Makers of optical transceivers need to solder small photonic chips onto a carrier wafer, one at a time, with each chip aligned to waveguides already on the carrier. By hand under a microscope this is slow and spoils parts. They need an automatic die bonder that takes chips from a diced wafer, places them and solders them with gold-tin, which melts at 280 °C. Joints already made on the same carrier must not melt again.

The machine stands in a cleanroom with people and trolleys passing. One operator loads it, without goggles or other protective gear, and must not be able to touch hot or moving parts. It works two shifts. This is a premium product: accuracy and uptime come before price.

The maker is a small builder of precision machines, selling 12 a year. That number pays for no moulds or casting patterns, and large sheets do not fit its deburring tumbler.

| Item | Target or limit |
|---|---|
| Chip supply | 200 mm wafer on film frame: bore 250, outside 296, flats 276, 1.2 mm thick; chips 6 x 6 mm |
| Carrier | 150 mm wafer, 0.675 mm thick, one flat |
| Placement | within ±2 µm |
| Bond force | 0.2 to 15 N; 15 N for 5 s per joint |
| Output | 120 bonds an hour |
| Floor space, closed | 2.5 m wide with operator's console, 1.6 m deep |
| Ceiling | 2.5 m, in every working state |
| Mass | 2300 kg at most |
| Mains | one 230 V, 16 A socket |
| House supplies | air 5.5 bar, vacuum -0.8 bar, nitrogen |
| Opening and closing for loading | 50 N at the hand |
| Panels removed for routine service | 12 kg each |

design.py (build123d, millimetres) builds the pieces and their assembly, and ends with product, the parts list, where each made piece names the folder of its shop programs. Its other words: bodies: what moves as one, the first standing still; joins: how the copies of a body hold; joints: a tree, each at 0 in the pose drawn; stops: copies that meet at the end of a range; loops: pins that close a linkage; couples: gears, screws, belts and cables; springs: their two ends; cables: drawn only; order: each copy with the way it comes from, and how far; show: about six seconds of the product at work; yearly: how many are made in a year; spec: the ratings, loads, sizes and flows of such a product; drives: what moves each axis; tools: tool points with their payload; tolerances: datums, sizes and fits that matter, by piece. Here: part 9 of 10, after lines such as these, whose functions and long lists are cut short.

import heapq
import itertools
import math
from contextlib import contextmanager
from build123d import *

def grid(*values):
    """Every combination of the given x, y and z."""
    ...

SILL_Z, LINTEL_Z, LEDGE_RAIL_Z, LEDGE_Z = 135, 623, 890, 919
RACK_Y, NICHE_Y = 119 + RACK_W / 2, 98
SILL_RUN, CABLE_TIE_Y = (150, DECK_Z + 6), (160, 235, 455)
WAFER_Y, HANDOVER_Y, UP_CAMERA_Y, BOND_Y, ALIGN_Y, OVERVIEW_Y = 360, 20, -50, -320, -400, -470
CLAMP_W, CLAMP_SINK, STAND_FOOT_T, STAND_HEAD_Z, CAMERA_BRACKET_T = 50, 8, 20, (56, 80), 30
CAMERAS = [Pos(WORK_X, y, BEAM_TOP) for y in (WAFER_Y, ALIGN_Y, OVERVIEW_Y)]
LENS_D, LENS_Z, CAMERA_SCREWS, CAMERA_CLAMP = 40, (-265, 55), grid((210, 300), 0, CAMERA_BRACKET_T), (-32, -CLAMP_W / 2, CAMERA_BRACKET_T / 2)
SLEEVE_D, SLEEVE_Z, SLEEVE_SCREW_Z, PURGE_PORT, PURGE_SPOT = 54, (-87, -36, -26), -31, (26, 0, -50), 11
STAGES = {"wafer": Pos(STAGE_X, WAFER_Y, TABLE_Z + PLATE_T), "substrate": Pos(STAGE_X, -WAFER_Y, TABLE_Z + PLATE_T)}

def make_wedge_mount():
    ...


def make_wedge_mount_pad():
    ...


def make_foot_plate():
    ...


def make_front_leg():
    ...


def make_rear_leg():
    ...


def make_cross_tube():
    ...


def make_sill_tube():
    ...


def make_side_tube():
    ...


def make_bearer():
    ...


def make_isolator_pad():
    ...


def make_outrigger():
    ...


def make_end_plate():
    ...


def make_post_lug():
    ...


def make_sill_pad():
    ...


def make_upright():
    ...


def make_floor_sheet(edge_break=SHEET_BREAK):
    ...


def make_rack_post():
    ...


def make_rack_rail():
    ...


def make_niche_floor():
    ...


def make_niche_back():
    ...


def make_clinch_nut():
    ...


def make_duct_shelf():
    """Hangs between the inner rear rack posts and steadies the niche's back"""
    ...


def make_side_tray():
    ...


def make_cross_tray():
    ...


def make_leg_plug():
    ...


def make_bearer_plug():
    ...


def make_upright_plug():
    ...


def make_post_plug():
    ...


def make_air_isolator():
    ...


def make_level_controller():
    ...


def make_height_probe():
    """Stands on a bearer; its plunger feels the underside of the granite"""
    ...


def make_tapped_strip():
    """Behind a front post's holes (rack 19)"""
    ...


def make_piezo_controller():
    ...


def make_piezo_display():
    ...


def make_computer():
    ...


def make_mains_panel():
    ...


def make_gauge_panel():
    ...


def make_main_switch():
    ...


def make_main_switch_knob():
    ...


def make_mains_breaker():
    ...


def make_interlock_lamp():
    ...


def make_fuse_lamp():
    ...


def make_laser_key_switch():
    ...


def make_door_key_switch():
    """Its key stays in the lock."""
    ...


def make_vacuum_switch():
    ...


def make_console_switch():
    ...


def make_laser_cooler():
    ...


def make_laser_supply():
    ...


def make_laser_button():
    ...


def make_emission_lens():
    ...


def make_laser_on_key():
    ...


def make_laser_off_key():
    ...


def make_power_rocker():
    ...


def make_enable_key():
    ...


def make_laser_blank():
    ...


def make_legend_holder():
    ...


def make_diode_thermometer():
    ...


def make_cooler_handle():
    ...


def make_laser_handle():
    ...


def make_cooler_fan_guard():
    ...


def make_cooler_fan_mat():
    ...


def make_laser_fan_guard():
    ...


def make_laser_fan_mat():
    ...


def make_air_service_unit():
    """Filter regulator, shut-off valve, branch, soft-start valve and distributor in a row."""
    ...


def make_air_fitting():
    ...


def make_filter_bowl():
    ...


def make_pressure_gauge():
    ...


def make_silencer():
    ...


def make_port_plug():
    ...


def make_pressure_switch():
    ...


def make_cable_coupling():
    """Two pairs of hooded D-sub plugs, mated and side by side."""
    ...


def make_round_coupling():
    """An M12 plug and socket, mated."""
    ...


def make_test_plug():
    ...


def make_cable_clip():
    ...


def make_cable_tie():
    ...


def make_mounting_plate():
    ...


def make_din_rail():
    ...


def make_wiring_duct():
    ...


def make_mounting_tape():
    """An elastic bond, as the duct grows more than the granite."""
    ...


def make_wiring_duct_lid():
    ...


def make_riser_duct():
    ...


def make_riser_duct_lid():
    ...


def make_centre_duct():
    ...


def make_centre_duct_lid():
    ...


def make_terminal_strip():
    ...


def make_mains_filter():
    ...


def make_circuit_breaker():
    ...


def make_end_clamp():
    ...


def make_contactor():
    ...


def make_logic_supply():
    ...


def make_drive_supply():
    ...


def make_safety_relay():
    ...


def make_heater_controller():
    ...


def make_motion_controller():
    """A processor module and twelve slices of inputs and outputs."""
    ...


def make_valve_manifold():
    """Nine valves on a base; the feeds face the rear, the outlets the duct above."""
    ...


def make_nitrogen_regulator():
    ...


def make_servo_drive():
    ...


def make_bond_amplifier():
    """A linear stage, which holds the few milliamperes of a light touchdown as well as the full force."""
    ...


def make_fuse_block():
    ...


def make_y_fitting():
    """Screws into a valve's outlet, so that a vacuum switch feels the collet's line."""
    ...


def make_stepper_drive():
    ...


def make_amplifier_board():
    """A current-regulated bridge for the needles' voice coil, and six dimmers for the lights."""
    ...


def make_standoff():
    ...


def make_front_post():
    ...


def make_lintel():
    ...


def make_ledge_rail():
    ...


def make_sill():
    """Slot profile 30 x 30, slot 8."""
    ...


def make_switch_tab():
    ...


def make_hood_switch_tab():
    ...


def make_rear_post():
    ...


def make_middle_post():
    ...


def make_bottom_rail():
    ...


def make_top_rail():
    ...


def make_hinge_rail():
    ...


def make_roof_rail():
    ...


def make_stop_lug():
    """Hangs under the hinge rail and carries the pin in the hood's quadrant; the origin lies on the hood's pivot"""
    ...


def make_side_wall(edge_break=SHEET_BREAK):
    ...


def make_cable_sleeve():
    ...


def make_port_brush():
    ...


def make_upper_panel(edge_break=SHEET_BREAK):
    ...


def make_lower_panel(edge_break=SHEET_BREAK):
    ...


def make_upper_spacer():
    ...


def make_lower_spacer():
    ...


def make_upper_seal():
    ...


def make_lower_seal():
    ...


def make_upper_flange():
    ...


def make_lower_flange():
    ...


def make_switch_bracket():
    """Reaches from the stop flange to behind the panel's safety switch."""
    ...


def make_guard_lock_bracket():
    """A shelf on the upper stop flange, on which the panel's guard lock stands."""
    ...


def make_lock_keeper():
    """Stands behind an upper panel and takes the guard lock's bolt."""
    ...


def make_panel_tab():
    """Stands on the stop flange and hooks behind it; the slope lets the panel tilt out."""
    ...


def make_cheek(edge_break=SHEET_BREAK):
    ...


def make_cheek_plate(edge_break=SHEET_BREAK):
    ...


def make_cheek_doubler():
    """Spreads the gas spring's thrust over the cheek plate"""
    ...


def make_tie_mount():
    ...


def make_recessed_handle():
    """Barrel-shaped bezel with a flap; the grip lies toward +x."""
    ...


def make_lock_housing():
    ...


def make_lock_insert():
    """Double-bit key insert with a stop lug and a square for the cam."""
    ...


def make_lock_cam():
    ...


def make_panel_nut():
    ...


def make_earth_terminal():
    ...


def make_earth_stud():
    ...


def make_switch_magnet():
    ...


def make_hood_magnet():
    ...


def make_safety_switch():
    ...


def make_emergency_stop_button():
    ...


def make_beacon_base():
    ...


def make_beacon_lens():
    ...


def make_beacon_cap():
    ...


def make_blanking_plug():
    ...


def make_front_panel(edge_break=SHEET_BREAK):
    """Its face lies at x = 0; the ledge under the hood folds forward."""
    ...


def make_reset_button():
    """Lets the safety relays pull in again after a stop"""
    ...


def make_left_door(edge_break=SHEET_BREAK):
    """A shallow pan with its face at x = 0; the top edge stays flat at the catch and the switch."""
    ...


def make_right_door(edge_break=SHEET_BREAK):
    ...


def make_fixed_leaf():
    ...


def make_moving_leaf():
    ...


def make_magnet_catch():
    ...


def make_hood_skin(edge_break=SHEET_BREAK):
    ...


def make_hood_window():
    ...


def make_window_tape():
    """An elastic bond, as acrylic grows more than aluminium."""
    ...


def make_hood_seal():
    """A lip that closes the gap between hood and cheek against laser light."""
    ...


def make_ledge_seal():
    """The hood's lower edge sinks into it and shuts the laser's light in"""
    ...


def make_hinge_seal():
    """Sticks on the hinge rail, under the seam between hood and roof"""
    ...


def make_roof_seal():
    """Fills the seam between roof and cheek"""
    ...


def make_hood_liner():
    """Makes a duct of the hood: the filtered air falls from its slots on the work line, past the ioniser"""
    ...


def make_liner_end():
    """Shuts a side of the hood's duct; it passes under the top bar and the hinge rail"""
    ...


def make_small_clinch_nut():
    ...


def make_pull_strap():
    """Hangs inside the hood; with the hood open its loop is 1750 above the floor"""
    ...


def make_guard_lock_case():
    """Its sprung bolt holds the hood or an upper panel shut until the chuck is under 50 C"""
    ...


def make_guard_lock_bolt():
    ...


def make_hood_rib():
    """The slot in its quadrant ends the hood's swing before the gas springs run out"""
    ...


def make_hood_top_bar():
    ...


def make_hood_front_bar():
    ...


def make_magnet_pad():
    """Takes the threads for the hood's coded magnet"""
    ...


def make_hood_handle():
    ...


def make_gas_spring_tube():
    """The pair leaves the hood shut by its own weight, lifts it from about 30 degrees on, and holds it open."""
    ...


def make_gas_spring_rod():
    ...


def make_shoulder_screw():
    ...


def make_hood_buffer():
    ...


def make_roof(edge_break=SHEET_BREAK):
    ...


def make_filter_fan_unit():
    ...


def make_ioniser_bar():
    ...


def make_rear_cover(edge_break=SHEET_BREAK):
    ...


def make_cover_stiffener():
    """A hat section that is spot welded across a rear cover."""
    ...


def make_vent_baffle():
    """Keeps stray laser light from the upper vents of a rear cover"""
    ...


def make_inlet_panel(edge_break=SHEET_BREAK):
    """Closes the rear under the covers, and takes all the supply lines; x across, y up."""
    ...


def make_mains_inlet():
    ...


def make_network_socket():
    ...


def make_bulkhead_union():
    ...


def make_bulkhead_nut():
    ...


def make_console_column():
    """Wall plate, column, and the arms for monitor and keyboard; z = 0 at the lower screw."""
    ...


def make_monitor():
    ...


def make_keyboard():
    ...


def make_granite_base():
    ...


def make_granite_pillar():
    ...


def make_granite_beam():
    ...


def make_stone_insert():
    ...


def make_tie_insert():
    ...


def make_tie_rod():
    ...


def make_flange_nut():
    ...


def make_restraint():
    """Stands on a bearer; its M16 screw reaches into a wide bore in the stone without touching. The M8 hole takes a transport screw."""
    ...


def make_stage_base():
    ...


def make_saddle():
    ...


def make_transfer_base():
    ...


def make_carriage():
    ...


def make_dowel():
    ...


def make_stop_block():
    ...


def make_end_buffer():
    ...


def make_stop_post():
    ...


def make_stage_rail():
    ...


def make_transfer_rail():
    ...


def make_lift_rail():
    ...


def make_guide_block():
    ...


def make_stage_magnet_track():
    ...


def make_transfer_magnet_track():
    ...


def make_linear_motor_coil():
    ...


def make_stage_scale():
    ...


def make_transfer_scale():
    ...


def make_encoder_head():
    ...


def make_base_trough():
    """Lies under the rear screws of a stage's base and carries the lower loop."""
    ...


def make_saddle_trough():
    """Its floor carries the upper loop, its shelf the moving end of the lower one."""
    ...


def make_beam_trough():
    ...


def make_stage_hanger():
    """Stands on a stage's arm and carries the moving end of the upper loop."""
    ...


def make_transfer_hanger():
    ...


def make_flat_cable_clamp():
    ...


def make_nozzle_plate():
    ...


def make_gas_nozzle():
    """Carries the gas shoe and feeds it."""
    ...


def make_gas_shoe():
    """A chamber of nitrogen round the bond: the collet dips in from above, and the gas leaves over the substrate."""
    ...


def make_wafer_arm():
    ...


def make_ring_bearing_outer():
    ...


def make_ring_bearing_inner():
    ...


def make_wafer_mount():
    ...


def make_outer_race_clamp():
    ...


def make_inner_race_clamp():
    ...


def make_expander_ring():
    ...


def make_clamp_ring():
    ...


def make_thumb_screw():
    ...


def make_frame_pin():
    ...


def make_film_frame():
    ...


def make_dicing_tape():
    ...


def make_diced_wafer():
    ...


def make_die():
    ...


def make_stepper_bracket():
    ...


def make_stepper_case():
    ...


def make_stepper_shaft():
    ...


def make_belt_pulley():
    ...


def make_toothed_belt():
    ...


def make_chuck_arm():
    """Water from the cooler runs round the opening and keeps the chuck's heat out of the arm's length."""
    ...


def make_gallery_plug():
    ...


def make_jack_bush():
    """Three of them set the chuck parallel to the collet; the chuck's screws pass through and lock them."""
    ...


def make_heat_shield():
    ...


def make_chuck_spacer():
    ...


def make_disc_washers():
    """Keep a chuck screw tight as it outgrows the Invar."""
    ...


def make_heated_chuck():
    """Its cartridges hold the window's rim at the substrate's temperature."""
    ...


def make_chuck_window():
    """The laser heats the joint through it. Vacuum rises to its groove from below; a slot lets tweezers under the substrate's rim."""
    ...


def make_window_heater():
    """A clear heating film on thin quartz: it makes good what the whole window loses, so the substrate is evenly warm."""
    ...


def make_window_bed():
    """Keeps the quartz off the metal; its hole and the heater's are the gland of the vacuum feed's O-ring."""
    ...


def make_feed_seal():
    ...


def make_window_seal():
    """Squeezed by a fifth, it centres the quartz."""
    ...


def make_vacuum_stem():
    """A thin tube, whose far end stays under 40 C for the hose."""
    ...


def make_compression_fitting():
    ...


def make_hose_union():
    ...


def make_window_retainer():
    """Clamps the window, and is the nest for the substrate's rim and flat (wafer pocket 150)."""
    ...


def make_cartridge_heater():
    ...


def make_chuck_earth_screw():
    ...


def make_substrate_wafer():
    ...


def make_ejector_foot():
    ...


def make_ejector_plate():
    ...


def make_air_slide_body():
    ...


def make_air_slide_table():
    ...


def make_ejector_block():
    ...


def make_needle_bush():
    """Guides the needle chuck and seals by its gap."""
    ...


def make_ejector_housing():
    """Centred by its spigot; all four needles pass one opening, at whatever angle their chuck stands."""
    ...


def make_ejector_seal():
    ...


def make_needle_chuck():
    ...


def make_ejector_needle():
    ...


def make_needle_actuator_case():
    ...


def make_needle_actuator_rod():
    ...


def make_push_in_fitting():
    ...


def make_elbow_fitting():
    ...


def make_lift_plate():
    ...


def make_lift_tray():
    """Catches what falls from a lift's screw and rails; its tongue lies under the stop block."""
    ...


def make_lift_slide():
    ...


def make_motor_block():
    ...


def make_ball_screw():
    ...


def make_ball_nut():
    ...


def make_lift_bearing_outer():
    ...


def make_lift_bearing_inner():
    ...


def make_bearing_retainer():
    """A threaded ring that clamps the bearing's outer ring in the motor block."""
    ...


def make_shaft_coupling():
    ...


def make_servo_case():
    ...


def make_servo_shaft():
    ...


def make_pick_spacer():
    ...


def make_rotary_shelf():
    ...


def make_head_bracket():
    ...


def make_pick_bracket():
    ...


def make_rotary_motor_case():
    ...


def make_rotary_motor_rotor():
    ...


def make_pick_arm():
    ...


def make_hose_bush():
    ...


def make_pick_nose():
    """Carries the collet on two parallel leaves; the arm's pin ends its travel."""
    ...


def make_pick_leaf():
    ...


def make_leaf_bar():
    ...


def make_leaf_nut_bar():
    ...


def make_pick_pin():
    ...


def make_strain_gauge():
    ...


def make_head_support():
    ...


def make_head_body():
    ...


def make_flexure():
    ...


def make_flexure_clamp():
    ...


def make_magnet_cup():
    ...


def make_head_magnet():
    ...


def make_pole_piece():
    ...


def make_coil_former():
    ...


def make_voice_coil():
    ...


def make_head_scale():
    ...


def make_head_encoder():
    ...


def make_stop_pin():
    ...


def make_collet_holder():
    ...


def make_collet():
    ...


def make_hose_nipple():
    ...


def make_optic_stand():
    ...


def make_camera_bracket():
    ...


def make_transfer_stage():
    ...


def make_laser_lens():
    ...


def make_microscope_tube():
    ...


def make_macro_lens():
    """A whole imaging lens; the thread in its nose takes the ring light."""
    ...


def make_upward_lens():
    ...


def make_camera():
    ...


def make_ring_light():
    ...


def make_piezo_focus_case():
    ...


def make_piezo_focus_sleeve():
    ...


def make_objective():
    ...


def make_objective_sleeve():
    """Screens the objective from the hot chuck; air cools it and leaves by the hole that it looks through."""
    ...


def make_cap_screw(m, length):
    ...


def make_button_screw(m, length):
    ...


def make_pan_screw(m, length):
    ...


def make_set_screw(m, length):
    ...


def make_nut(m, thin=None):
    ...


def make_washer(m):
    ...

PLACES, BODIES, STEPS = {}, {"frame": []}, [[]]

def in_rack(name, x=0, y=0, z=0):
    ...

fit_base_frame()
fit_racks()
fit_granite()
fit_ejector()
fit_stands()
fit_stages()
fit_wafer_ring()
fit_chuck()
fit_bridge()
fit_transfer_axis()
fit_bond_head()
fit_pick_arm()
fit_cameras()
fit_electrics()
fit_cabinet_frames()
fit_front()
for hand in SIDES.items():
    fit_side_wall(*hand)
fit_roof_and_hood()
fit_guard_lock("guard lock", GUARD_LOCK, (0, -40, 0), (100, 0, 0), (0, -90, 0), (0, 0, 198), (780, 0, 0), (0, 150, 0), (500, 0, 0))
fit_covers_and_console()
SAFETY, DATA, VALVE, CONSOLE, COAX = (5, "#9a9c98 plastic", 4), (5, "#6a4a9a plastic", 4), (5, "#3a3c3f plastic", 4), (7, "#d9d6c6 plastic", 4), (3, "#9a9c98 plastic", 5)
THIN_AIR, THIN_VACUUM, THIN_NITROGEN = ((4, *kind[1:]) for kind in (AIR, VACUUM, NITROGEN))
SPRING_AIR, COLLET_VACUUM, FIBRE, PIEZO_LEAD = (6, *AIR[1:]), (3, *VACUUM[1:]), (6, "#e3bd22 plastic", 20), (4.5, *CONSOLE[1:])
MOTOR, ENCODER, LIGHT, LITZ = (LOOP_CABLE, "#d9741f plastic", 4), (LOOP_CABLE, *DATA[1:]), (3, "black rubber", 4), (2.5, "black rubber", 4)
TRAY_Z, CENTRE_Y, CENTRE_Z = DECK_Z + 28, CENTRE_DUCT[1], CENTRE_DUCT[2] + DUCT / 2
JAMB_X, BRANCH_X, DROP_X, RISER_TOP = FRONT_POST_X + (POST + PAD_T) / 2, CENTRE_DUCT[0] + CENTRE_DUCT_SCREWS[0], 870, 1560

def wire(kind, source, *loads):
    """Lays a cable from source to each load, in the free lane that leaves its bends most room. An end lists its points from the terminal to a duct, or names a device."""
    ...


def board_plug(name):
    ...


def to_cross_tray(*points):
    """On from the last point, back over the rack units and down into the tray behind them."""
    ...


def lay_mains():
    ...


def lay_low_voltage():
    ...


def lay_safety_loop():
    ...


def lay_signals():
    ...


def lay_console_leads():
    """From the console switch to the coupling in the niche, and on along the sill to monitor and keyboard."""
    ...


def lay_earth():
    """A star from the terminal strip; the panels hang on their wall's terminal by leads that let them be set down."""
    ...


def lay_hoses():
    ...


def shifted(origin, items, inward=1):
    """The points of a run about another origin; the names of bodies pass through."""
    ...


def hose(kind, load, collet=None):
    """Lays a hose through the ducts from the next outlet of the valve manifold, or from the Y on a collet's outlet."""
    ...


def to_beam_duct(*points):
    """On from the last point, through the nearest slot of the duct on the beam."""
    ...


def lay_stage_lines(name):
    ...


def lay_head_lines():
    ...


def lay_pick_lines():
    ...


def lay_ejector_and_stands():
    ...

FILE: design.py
def lay_camera_leads():
    x, y, z = in_rack("Piezo controller", 93, 61, 45).position
    (sill_x, sill_z), notch = SILL_RUN, NICHE_Y - 7
    piezo = to_cross_tray((x, y, z), (x - 16, y, z), (x - 16, y - 8, z - 28), *grid(sill_x - 13, (y - 50, 62), sill_z - 2), (195, 62, sill_z + 10),
                          *grid(226, notch, (sill_z + 10, SILL_Z)), *grid(BRANCH_X, notch, (SILL_Z, TRAY_Z)))
    for k, camera in enumerate(CAMERAS):
        side, over, top = 1 if k < 2 else -1, CAMERA_BRACKET_T + 12, LENS_Z[1] + 42
        kind, source, reach, z = (PIEZO_LEAD, piezo, 23, LENS_Z[0] - 20) if k == 1 else (LIGHT, board_plug("lights"), 25, LENS_Z[0] - 7)
        wire(kind, source, to_beam_duct(*shifted(camera, [(-reach, 0, z), (-50, 0, z), (-50, 0, over - 6), (-30, 28, over - 6), (40, 28, over - 6)], side)))
        wire(LIGHT, board_plug("lights"), to_beam_duct(*shifted(camera, [(LENS_D / 2, 0, over), (60, 0, over)])))
        wire(DATA, ("Computer",), to_beam_duct(*shifted(camera, [(0, 0, top), (0, 0, top + 25), (60, 0, top + 25), (130, 0, over + 5)])))
    x, z, between = PURGE_PORT[0] + 7, LENS_Z[0] + PURGE_PORT[2] + 5, (OVERVIEW_Y - ALIGN_Y) / 2
    hose(THIN_AIR, to_beam_duct(*shifted(CAMERAS[1], [(x, 0, z), (x, 0, z + 50), (x, between, z + 150), *grid((x, 150), between, CAMERA_BRACKET_T + 10)])))


lay_hoses()
lay_ejector_and_stands()
lay_safety_loop()
lay_mains()
lay_low_voltage()
lay_signals()
lay_console_leads()
lay_earth()
for stage in STAGES:
    lay_stage_lines(stage)
lay_head_lines()
lay_pick_lines()
lay_camera_leads()

def copies(name, piece):
    return [place * piece for place in PLACES[name]]


if __name__ == "__main__":
    assembly = Compound(children=[
        *copies("Foot plate", make_foot_plate()),  # Foot plate
        *copies("Front leg", make_front_leg()),  # Front leg
        *copies("Rear leg", make_rear_leg()),  # Rear leg
        *copies("Side tube", make_side_tube()),  # Side tube
        *copies("Sill tube", make_sill_tube()),  # Sill tube
        *copies("Cross tube", make_cross_tube()),  # Cross tube
        *copies("Cross tray", make_cross_tray()),  # Cross tray
        *copies("Bearer", make_bearer()),  # Bearer
        *copies("Isolator pad", make_isolator_pad()),  # Isolator pad
        *copies("Restraint", make_restraint()),  # Restraint
        *copies("Outrigger", make_outrigger()),  # Outrigger
        *copies("End plate", make_end_plate()),  # End plate
        *copies("Upright", make_upright()),  # Upright
        *copies("Sill pad", make_sill_pad()),  # Sill pad
        *copies("Post lug", make_post_lug()),  # Post lug
        *copies("Floor sheet", make_floor_sheet()),  # Floor sheet
        *copies("Earth stud", make_earth_stud()),  # Earth stud
        *copies("Nut M6", make_nut(6)),  # Nut M6
        *copies("Rack post", make_rack_post()),  # Rack post
        *copies("Tapped strip", make_tapped_strip()),  # Tapped strip
        *copies("Rack rail", make_rack_rail()),  # Rack rail
        *copies("Duct shelf", make_duct_shelf()),  # Duct shelf
        *copies("Side tray", make_side_tray()),  # Side tray
        *copies("Wedge mount pad", make_wedge_mount_pad()),  # Wedge mount pad
        *copies("Wedge mount", make_wedge_mount()),  # Wedge mount
        *copies("Leg plug", make_leg_plug()),  # Leg plug
        *copies("Bearer plug", make_bearer_plug()),  # Bearer plug
        *copies("Upright plug", make_upright_plug()),  # Upright plug
        *copies("Air isolator", make_air_isolator()),  # Air isolator
        *copies("Cap screw M8x20", make_cap_screw(8, 20)),  # Cap screw M8x20
        *copies("Height probe", make_height_probe()),  # Height probe
        *copies("Level controller", make_level_controller()),  # Level controller
        *copies("Cap screw M5x20", make_cap_screw(5, 20)),  # Cap screw M5x20
        *copies("Centre duct", make_centre_duct()),  # Centre duct
        *copies("Button screw M4x8", make_button_screw(4, 8)),  # Button screw M4x8
        *copies("Centre duct lid", make_centre_duct_lid()),  # Centre duct lid
        *copies("Niche floor", make_niche_floor()),  # Niche floor
        *copies("Thread lock screw M4x12", make_button_screw(4, 12)),  # Thread lock screw M4x12
        *copies("Niche back", make_niche_back()),  # Niche back
        *copies("Clinch nut", make_clinch_nut()),  # Clinch nut
        *copies("Air service unit", make_air_service_unit()),  # Air service unit
        *copies("Air fitting", make_air_fitting()),  # Air fitting
        *copies("Filter bowl", make_filter_bowl()),  # Filter bowl
        *copies("Silencer", make_silencer()),  # Silencer
        *copies("Pressure gauge", make_pressure_gauge()),  # Pressure gauge
        *copies("Pressure switch", make_pressure_switch()),  # Pressure switch
        *copies("Port plug", make_port_plug()),  # Port plug
        *copies("Cap screw M5x50", make_cap_screw(5, 50)),  # Cap screw M5x50
        *copies("Piezo controller", make_piezo_controller()),  # Piezo controller
        *copies("Piezo display", make_piezo_display()),  # Piezo display
        *copies("Pan screw M6x16", make_pan_screw(6, 16)),  # Pan screw M6x16
        *copies("Computer", make_computer()),  # Computer
        *copies("Mains panel", make_mains_panel()),  # Mains panel
        *copies("Pan screw M4x8", make_pan_screw(4, 8)),  # Pan screw M4x8
        *copies("Nut M4", make_nut(4)),  # Nut M4
        *copies("Laser supply", make_laser_supply()),  # Laser supply
        *copies("Laser handle", make_laser_handle()),  # Laser handle
        *copies("Laser fan guard", make_laser_fan_guard()),  # Laser fan guard
        *copies("Laser fan mat", make_laser_fan_mat()),  # Laser fan mat
        *copies("Laser button", make_laser_button()),  # Laser button
        *copies("Emission lens", make_emission_lens()),  # Emission lens
        *copies("Laser on key", make_laser_on_key()),  # Laser on key
        *copies("Laser off key", make_laser_off_key()),  # Laser off key
        *copies("Power rocker", make_power_rocker()),  # Power rocker
        *copies("Enable key", make_enable_key()),  # Enable key
        *copies("Laser blank", make_laser_blank()),  # Laser blank
        *copies("Legend holder", make_legend_holder()),  # Legend holder
        *copies("Diode thermometer", make_diode_thermometer()),  # Diode thermometer
        *copies("Laser cooler", make_laser_cooler()),  # Laser cooler
        *copies("Cooler handle", make_cooler_handle()),  # Cooler handle
        *copies("Cooler fan guard", make_cooler_fan_guard()),  # Cooler fan guard
        *copies("Cooler fan mat", make_cooler_fan_mat()),  # Cooler fan mat
        *copies("Gauge panel", make_gauge_panel()),  # Gauge panel
        *copies("Console switch", make_console_switch()),  # Console switch
        *copies("Mains breaker", make_mains_breaker()),  # Mains breaker
        *copies("Fuse lamp", make_fuse_lamp()),  # Fuse lamp
        *copies("Interlock lamp", make_interlock_lamp()),  # Interlock lamp
        *copies("Laser key switch", make_laser_key_switch()),  # Laser key switch
        *copies("Door key switch", make_door_key_switch()),  # Door key switch
        *copies("Vacuum switch", make_vacuum_switch()),  # Vacuum switch
        *copies("Main switch", make_main_switch()),  # Main switch
        *copies("Main switch knob", make_main_switch_knob()),  # Main switch knob
        *copies("Cable coupling", make_cable_coupling()),  # Cable coupling
        *copies("Cable clip", make_cable_clip()),  # Cable clip
        *copies("Round coupling", make_round_coupling()),  # Round coupling
        *copies("Test plug", make_test_plug()),  # Test plug
        *copies("Cable tie", make_cable_tie()),  # Cable tie
        *copies("Granite base", make_granite_base()),  # Granite base
        *copies("Stone insert", make_stone_insert()),  # Stone insert
        *copies("Tie insert", make_tie_insert()),  # Tie insert
        *copies("Cap screw M16x60", make_cap_screw(16, 60)),  # Cap screw M16x60
        *copies("Ejector foot", make_ejector_foot()),  # Ejector foot
        *copies("Ejector plate", make_ejector_plate()),  # Ejector plate
        *copies("Air slide body", make_air_slide_body()),  # Air slide body
        *copies("Air slide table", make_air_slide_table()),  # Air slide table
        *copies("Ejector block", make_ejector_block()),  # Ejector block
        *copies("Needle bush", make_needle_bush()),  # Needle bush
        *copies("Cap screw M4x45", make_cap_screw(4, 45)),  # Cap screw M4x45
        *copies("Elbow fitting", make_elbow_fitting()),  # Elbow fitting
        *copies("Needle actuator case", make_needle_actuator_case()),  # Needle actuator case
        *copies("Needle actuator rod", make_needle_actuator_rod()),  # Needle actuator rod
        *copies("Cap screw M3x10", make_cap_screw(3, 10)),  # Cap screw M3x10
        *copies("Needle chuck", make_needle_chuck()),  # Needle chuck
        *copies("Ejector needle", make_ejector_needle()),  # Ejector needle
        *copies("Ejector housing", make_ejector_housing()),  # Ejector housing
        *copies("Ejector seal", make_ejector_seal()),  # Ejector seal
        *copies("Cap screw M8x35", make_cap_screw(8, 35)),  # Cap screw M8x35
        *copies("Optic stand", make_optic_stand()),  # Optic stand
        *copies("Transfer stage", make_transfer_stage()),  # Transfer stage
        *copies("Push in fitting", make_push_in_fitting()),  # Push in fitting
        *copies("Cap screw M5x30", make_cap_screw(5, 30)),  # Cap screw M5x30
        *copies("Upward lens", make_upward_lens()),  # Upward lens
        *copies("Camera", make_camera()),  # Camera
        *copies("Ring light", make_ring_light()),  # Ring light
        *copies("Laser lens", make_laser_lens()),  # Laser lens
        *copies("Die", make_die()),  # Die
        *copies("Stage base", make_stage_base()),  # Stage base
        *copies("Base trough", make_base_trough()),  # Base trough
        *copies("Flat cable clamp", make_flat_cable_clamp()),  # Flat cable clamp
        *copies("Button screw M3x12", make_button_screw(3, 12)),  # Button screw M3x12
        *copies("Stage rail", make_stage_rail()),  # Stage rail
        *copies("Cap screw M4x16", make_cap_screw(4, 16)),  # Cap screw M4x16
        *copies("Guide block", make_guide_block()),  # Guide block
        *copies("Stage magnet track", make_stage_magnet_track()),  # Stage magnet track
        *copies("Linear motor coil", make_linear_motor_coil()),  # Linear motor coil
        *copies("Cap screw M4x20", make_cap_screw(4, 20)),  # Cap screw M4x20
        *copies("Stage scale", make_stage_scale()),  # Stage scale
        *copies("Saddle", make_saddle()),  # Saddle
        *copies("Encoder head", make_encoder_head()),  # Encoder head
        *copies("Stop post", make_stop_post()),  # Stop post
        *copies("Saddle trough", make_saddle_trough()),  # Saddle trough
        *copies("Carriage", make_carriage()),  # Carriage
        *copies("Wafer arm", make_wafer_arm()),  # Wafer arm
        *copies("Ring bearing outer", make_ring_bearing_outer()),  # Ring bearing outer
        *copies("Ring bearing inner", make_ring_bearing_inner()),  # Ring bearing inner
        *copies("Outer race clamp", make_outer_race_clamp()),  # Outer race clamp
        *copies("Wafer mount", make_wafer_mount()),  # Wafer mount
        *copies("Inner race clamp", make_inner_race_clamp()),  # Inner race clamp
        *copies("Cap screw M6x30", make_cap_screw(6, 30)),  # Cap screw M6x30
        *copies("Stage hanger", make_stage_hanger()),  # Stage hanger
        *copies("Expander ring", make_expander_ring()),  # Expander ring
        *copies("Frame pin", make_frame_pin()),  # Frame pin
        *copies("Stepper bracket", make_stepper_bracket()),  # Stepper bracket
        *copies("Stepper case", make_stepper_case()),  # Stepper case
        *copies("Stepper shaft", make_stepper_shaft()),  # Stepper shaft
        *copies("Belt pulley", make_belt_pulley()),  # Belt pulley
        *copies("Set screw M3x4", make_set_screw(3, 4)),  # Set screw M3x4
        *copies("Toothed belt", make_toothed_belt()),  # Toothed belt
        *copies("Dicing tape", make_dicing_tape()),  # Dicing tape
        *copies("Film frame", make_film_frame()),  # Film frame
        *copies("Diced wafer", make_diced_wafer()),  # Diced wafer
        *copies("Clamp ring", make_clamp_ring()),  # Clamp ring
        *copies("Thumb screw", make_thumb_screw()),  # Thumb screw
        *copies("Chuck arm", make_chuck_arm()),  # Chuck arm
        *copies("Gallery plug", make_gallery_plug()),  # Gallery plug
        *copies("Chuck earth screw", make_chuck_earth_screw()),  # Chuck earth screw
        *copies("Jack bush", make_jack_bush()),  # Jack bush
        *copies("Heat shield", make_heat_shield()),  # Heat shield
        *copies("Chuck spacer", make_chuck_spacer()),  # Chuck spacer
        *copies("Heated chuck", make_heated_chuck()),  # Heated chuck
        *copies("Disc washers", make_disc_washers()),  # Disc washers
        *copies("Cap screw M5x60", make_cap_screw(5, 60)),  # Cap screw M5x60
        *copies("Cartridge heater", make_cartridge_heater()),  # Cartridge heater
        *copies("Window bed", make_window_bed()),  # Window bed
        *copies("Window heater", make_window_heater()),  # Window heater
        *copies("Feed seal", make_feed_seal()),  # Feed seal
        *copies("Chuck window", make_chuck_window()),  # Chuck window
        *copies("Window seal", make_window_seal()),  # Window seal
        *copies("Window retainer", make_window_retainer()),  # Window retainer
        *copies("Button screw M3x6", make_button_screw(3, 6)),  # Button screw M3x6
        *copies("Compression fitting", make_compression_fitting()),  # Compression fitting
        *copies("Vacuum stem", make_vacuum_stem()),  # Vacuum stem
        *copies("Hose union", make_hose_union()),  # Hose union
        *copies("Substrate wafer", make_substrate_wafer()),  # Substrate wafer
        *copies("Granite pillar", make_granite_pillar()),  # Granite pillar
        *copies("Granite beam", make_granite_beam()),  # Granite beam
        *copies("Tie rod", make_tie_rod()),  # Tie rod
        *copies("Flange nut", make_flange_nut()),  # Flange nut
        *copies("Transfer base", make_transfer_base()),  # Transfer base
        *copies("Beam trough", make_beam_trough()),  # Beam trough
        *copies("Nozzle plate", make_nozzle_plate()),  # Nozzle plate
        *copies("Gas nozzle", make_gas_nozzle()),  # Gas nozzle
        *copies("Gas shoe", make_gas_shoe()),  # Gas shoe
        *copies("Transfer rail", make_transfer_rail()),  # Transfer rail
        *copies("Transfer magnet track", make_transfer_magnet_track()),  # Transfer magnet track
        *copies("Transfer scale", make_transfer_scale()),  # Transfer scale
        *copies("Transfer hanger", make_transfer_hanger()),  # Transfer hanger
        *copies("Mounting tape", make_mounting_tape()),  # Mounting tape
        *copies("Wiring duct", make_wiring_duct()),  # Wiring duct
        *copies("Wiring duct lid", make_wiring_duct_lid()),  # Wiring duct lid
        *copies("Dowel", make_dowel()),  # Dowel
        *copies("Lift plate", make_lift_plate()),  # Lift plate
        *copies("Lift rail", make_lift_rail()),  # Lift rail
        *copies("Lift slide", make_lift_slide()),  # Lift slide
        *copies("Motor block", make_motor_block()),  # Motor block
        *copies("Lift bearing outer", make_lift_bearing_outer()),  # Lift bearing outer
        *copies("Lift bearing inner", make_lift_bearing_inner()),  # Lift bearing inner
        *copies("Ball screw", make_ball_screw()),  # Ball screw
        *copies("Ball nut", make_ball_nut()),  # Ball nut
        *copies("Thread lock nut M6x0.75", make_nut(6, thin=3.2)),  # Thread lock nut M6x0.75
        *copies("Bearing retainer", make_bearing_retainer()),  # Bearing retainer
        *copies("Shaft coupling", make_shaft_coupling()),  # Shaft coupling
        *copies("Servo case", make_servo_case()),  # Servo case
        *copies("Servo shaft", make_servo_shaft()),  # Servo shaft
        *copies("Cap screw M4x12", make_cap_screw(4, 12)),  # Cap screw M4x12
        *copies("End buffer", make_end_buffer()),  # End buffer
        *copies("Lift tray", make_lift_tray()),  # Lift tray
        *copies("Stop block", make_stop_block()),  # Stop block
        *copies("Cap screw M4x25", make_cap_screw(4, 25)),  # Cap screw M4x25
        *copies("Cap screw M6x20", make_cap_screw(6, 20)),  # Cap screw M6x20
        *copies("Rotary shelf", make_rotary_shelf()),  # Rotary shelf
        *copies("Head bracket", make_head_bracket()),  # Head bracket
        *copies("Rotary motor case", make_rotary_motor_case()),  # Rotary motor case
        *copies("Rotary motor rotor", make_rotary_motor_rotor()),  # Rotary motor rotor
        *copies("Head support", make_head_support()),  # Head support
        *copies("Magnet cup", make_magnet_cup()),  # Magnet cup
        *copies("Head magnet", make_head_magnet()),  # Head magnet
        *copies("Pole piece", make_pole_piece()),  # Pole piece
        *copies("Head body", make_head_body()),  # Head body
        *copies("Coil former", make_coil_former()),  # Coil former
        *copies("Voice coil", make_voice_coil()),  # Voice coil
        *copies("Head scale", make_head_scale()),  # Head scale
        *copies("Collet holder", make_collet_holder()),  # Collet holder
        *copies("Collet", make_collet()),  # Collet
        *copies("Hose nipple", make_hose_nipple()),  # Hose nipple
        *copies("Stop pin", make_stop_pin()),  # Stop pin
        *copies("Flexure", make_flexure()),  # Flexure
        *copies("Flexure clamp", make_flexure_clamp()),  # Flexure clamp
        *copies("Cap screw M2.5x8", make_cap_screw(2.5, 8)),  # Cap screw M2.5x8
        *copies("Head encoder", make_head_encoder()),  # Head encoder
        *copies("Pick spacer", make_pick_spacer()),  # Pick spacer
        *copies("Cap screw M8x45", make_cap_screw(8, 45)),  # Cap screw M8x45
        *copies("Pick bracket", make_pick_bracket()),  # Pick bracket
        *copies("Pick arm", make_pick_arm()),  # Pick arm
        *copies("Hose bush", make_hose_bush()),  # Hose bush
        *copies("Pick pin", make_pick_pin()),  # Pick pin
        *copies("Pick leaf", make_pick_leaf()),  # Pick leaf
        *copies("Pick nose", make_pick_nose()),  # Pick nose
        *copies("Leaf bar", make_leaf_bar()),  # Leaf bar
        *copies("Leaf nut bar", make_leaf_nut_bar()),  # Leaf nut bar
        *copies("Cap screw M3x20", make_cap_screw(3, 20)),  # Cap screw M3x20
        *copies("Strain gauge", make_strain_gauge()),  # Strain gauge
        *copies("Camera bracket", make_camera_bracket()),  # Camera bracket
        *copies("Macro lens", make_macro_lens()),  # Macro lens
        *copies("Microscope tube", make_microscope_tube()),  # Microscope tube
        *copies("Piezo focus case", make_piezo_focus_case()),  # Piezo focus case
        *copies("Piezo focus sleeve", make_piezo_focus_sleeve()),  # Piezo focus sleeve
        *copies("Objective", make_objective()),  # Objective
        *copies("Objective sleeve", make_objective_sleeve()),  # Objective sleeve
        *copies("Mounting plate", make_mounting_plate()),  # Mounting plate
        *copies("Standoff", make_standoff()),  # Standoff
        *copies("DIN rail", make_din_rail()),  # DIN rail
        *copies("Riser duct", make_riser_duct()),  # Riser duct
        *copies("Riser duct lid", make_riser_duct_lid()),  # Riser duct lid
        *copies("Terminal strip", make_terminal_strip()),  # Terminal strip
        *copies("Mains filter", make_mains_filter()),  # Mains filter
        *copies("Circuit breaker", make_circuit_breaker()),  # Circuit breaker
        *copies("Contactor", make_contactor()),  # Contactor
        *copies("End clamp", make_end_clamp()),  # End clamp
        *copies("Logic supply", make_logic_supply()),  # Logic supply
        *copies("Drive supply", make_drive_supply()),  # Drive supply
        *copies("Safety relay", make_safety_relay()),  # Safety relay
        *copies("Heater controller", make_heater_controller()),  # Heater controller
        *copies("Motion controller", make_motion_controller()),  # Motion controller
        *copies("Valve manifold", make_valve_manifold()),  # Valve manifold
        *copies("Nitrogen regulator", make_nitrogen_regulator()),  # Nitrogen regulator
        *copies("Bond amplifier", make_bond_amplifier()),  # Bond amplifier
        *copies("Servo drive", make_servo_drive()),  # Servo drive
        *copies("Stepper drive", make_stepper_drive()),  # Stepper drive
        *copies("Fuse block", make_fuse_block()),  # Fuse block
        *copies("Y fitting", make_y_fitting()),  # Y fitting
        *copies("Amplifier board", make_amplifier_board()),  # Amplifier board
        *copies("Button screw M5x10", make_button_screw(5, 10)),  # Button screw M5x10
        *copies("Sill", make_sill()),  # Sill
        *copies("Button screw M6x40", make_button_screw(6, 40)),  # Button screw M6x40
        *copies("Front post", make_front_post()),  # Front post
        *copies("Lintel", make_lintel()),  # Lintel
        *copies("Ledge rail", make_ledge_rail()),  # Ledge rail
        *copies("Switch tab", make_switch_tab()),  # Switch tab
        *copies("Post plug", make_post_plug()),  # Post plug
        *copies("Safety switch", make_safety_switch()),  # Safety switch
        *copies("Thread lock screw M4x16", make_button_screw(4, 16)),  # Thread lock screw M4x16
        *copies("Magnet catch", make_magnet_catch()),  # Magnet catch
        *copies("Bottom rail", make_bottom_rail()),  # Bottom rail
        *copies("Middle post", make_middle_post()),  # Middle post
        *copies("Top rail", make_top_rail()),  # Top rail
        *copies("Rear post", make_rear_post()),  # Rear post
        *copies("Roof rail", make_roof_rail()),  # Roof rail
        *copies("Hinge rail", make_hinge_rail()),  # Hinge rail
        *copies("Stop lug", make_stop_lug()),  # Stop lug
        *copies("Inlet panel", make_inlet_panel()),  # Inlet panel
        *copies("Mains inlet", make_mains_inlet()),  # Mains inlet
        *copies("Thread lock screw M4x10", make_button_screw(4, 10)),  # Thread lock screw M4x10
        *copies("Network socket", make_network_socket()),  # Network socket
        *copies("Panel nut", make_panel_nut()),  # Panel nut
        *copies("Bulkhead union", make_bulkhead_union()),  # Bulkhead union
        *copies("Bulkhead nut", make_bulkhead_nut()),  # Bulkhead nut
        *copies("Cap screw M6x16", make_cap_screw(6, 16)),  # Cap screw M6x16
        *copies("Front panel", make_front_panel()),  # Front panel
        *copies("Hood switch tab", make_hood_switch_tab()),  # Hood switch tab
        *copies("Reset button", make_reset_button()),  # Reset button
        *copies("Hood buffer", make_hood_buffer()),  # Hood buffer
        *copies("Ledge seal", make_ledge_seal()),  # Ledge seal
        *copies("Fixed leaf", make_fixed_leaf()),  # Fixed leaf
        *copies("Moving leaf", make_moving_leaf()),  # Moving leaf
        *copies("Thread lock screw M6x10", make_button_screw(6, 10)),  # Thread lock screw M6x10
        *copies("Right door", make_right_door()),  # Right door
        *copies("Recessed handle", make_recessed_handle()),  # Recessed handle
        *copies("Switch magnet", make_switch_magnet()),  # Switch magnet
        *copies("Left door", make_left_door()),  # Left door
        *copies("Button screw M5x20", make_button_screw(5, 20)),  # Button screw M5x20
        *copies("Side wall", make_side_wall()),  # Side wall
        *copies("Upper spacer", make_upper_spacer()),  # Upper spacer
        *copies("Upper flange", make_upper_flange()),  # Upper flange
        *copies("Switch bracket", make_switch_bracket()),  # Switch bracket
        *copies("Lower spacer", make_lower_spacer()),  # Lower spacer
        *copies("Lower flange", make_lower_flange()),  # Lower flange
        *copies("Guard lock bracket", make_guard_lock_bracket()),  # Guard lock bracket
        *copies("Cable sleeve", make_cable_sleeve()),  # Cable sleeve
        *copies("Cheek", make_cheek()),  # Cheek
        *copies("Cheek plate", make_cheek_plate()),  # Cheek plate
        *copies("Cheek doubler", make_cheek_doubler()),  # Cheek doubler
        *copies("Port brush", make_port_brush()),  # Port brush
        *copies("Upper seal", make_upper_seal()),  # Upper seal
        *copies("Lower seal", make_lower_seal()),  # Lower seal
        *copies("Tie mount", make_tie_mount()),  # Tie mount
        *copies("Earth terminal", make_earth_terminal()),  # Earth terminal
        *copies("Earth lock washer", make_washer(6)),  # Earth lock washer
        *copies("Button screw M6x10", make_button_screw(6, 10)),  # Button screw M6x10
        *copies("Emergency stop button", make_emergency_stop_button()),  # Emergency stop button
        *copies("Upper panel", make_upper_panel()),  # Upper panel
        *copies("Lock keeper", make_lock_keeper()),  # Lock keeper
        *copies("Panel tab", make_panel_tab()),  # Panel tab
        *copies("Lock housing", make_lock_housing()),  # Lock housing
        *copies("Lock insert", make_lock_insert()),  # Lock insert
        *copies("Lock cam", make_lock_cam()),  # Lock cam
        *copies("Thread lock screw M5x10", make_button_screw(5, 10)),  # Thread lock screw M5x10
        *copies("Lower panel", make_lower_panel()),  # Lower panel
        *copies("Beacon base", make_beacon_base()),  # Beacon base
        *copies("Beacon lens", make_beacon_lens()),  # Beacon lens
        *copies("Beacon cap", make_beacon_cap()),  # Beacon cap
        *copies("Washer M8", make_washer(8)),  # Washer M8
        *copies("Button screw M8x35", make_button_screw(8, 35)),  # Button screw M8x35
        *copies("Blanking plug", make_blanking_plug()),  # Blanking plug
        *copies("Hinge seal", make_hinge_seal()),  # Hinge seal
        *copies("Roof", make_roof()),  # Roof
        *copies("Roof seal", make_roof_seal()),  # Roof seal
        *copies("Filter fan unit", make_filter_fan_unit()),  # Filter fan unit
        *copies("Hood skin", make_hood_skin()),  # Hood skin
        *copies("Hood front bar", make_hood_front_bar()),  # Hood front bar
        *copies("Hood top bar", make_hood_top_bar()),  # Hood top bar
        *copies("Hood rib", make_hood_rib()),  # Hood rib
        *copies("Magnet pad", make_magnet_pad()),  # Magnet pad
        *copies("Pull strap", make_pull_strap()),  # Pull strap
        *copies("Shoulder screw", make_shoulder_screw()),  # Shoulder screw
        *copies("Window tape", make_window_tape()),  # Window tape
        *copies("Hood window", make_hood_window()),  # Hood window
        *copies("Hood liner", make_hood_liner()),  # Hood liner
        *copies("Small clinch nut", make_small_clinch_nut()),  # Small clinch nut
        *copies("Liner end", make_liner_end()),  # Liner end
        *copies("Ioniser bar", make_ioniser_bar()),  # Ioniser bar
        *copies("Hood seal", make_hood_seal()),  # Hood seal
        *copies("Hood handle", make_hood_handle()),  # Hood handle
        *copies("Cap screw M6x40", make_cap_screw(6, 40)),  # Cap screw M6x40
        *copies("Hood magnet", make_hood_magnet()),  # Hood magnet
        *copies("Gas spring tube", make_gas_spring_tube()),  # Gas spring tube
        *copies("Gas spring rod", make_gas_spring_rod()),  # Gas spring rod
        *copies("Guard lock case", make_guard_lock_case()),  # Guard lock case
        *copies("Guard lock bolt", make_guard_lock_bolt()),  # Guard lock bolt
        *copies("Rear cover", make_rear_cover()),  # Rear cover
        *copies("Cover stiffener", make_cover_stiffener()),  # Cover stiffener
        *copies("Vent baffle", make_vent_baffle()),  # Vent baffle
        *copies("Console column", make_console_column()),  # Console column
        *copies("Button screw M8x40", make_button_screw(8, 40)),  # Button screw M8x40
        *copies("Monitor", make_monitor()),  # Monitor
        *copies("Keyboard", make_keyboard()),  # Keyboard
    ])

product = {
    "name": "High-precision die bonder",
    "yearly": 12,
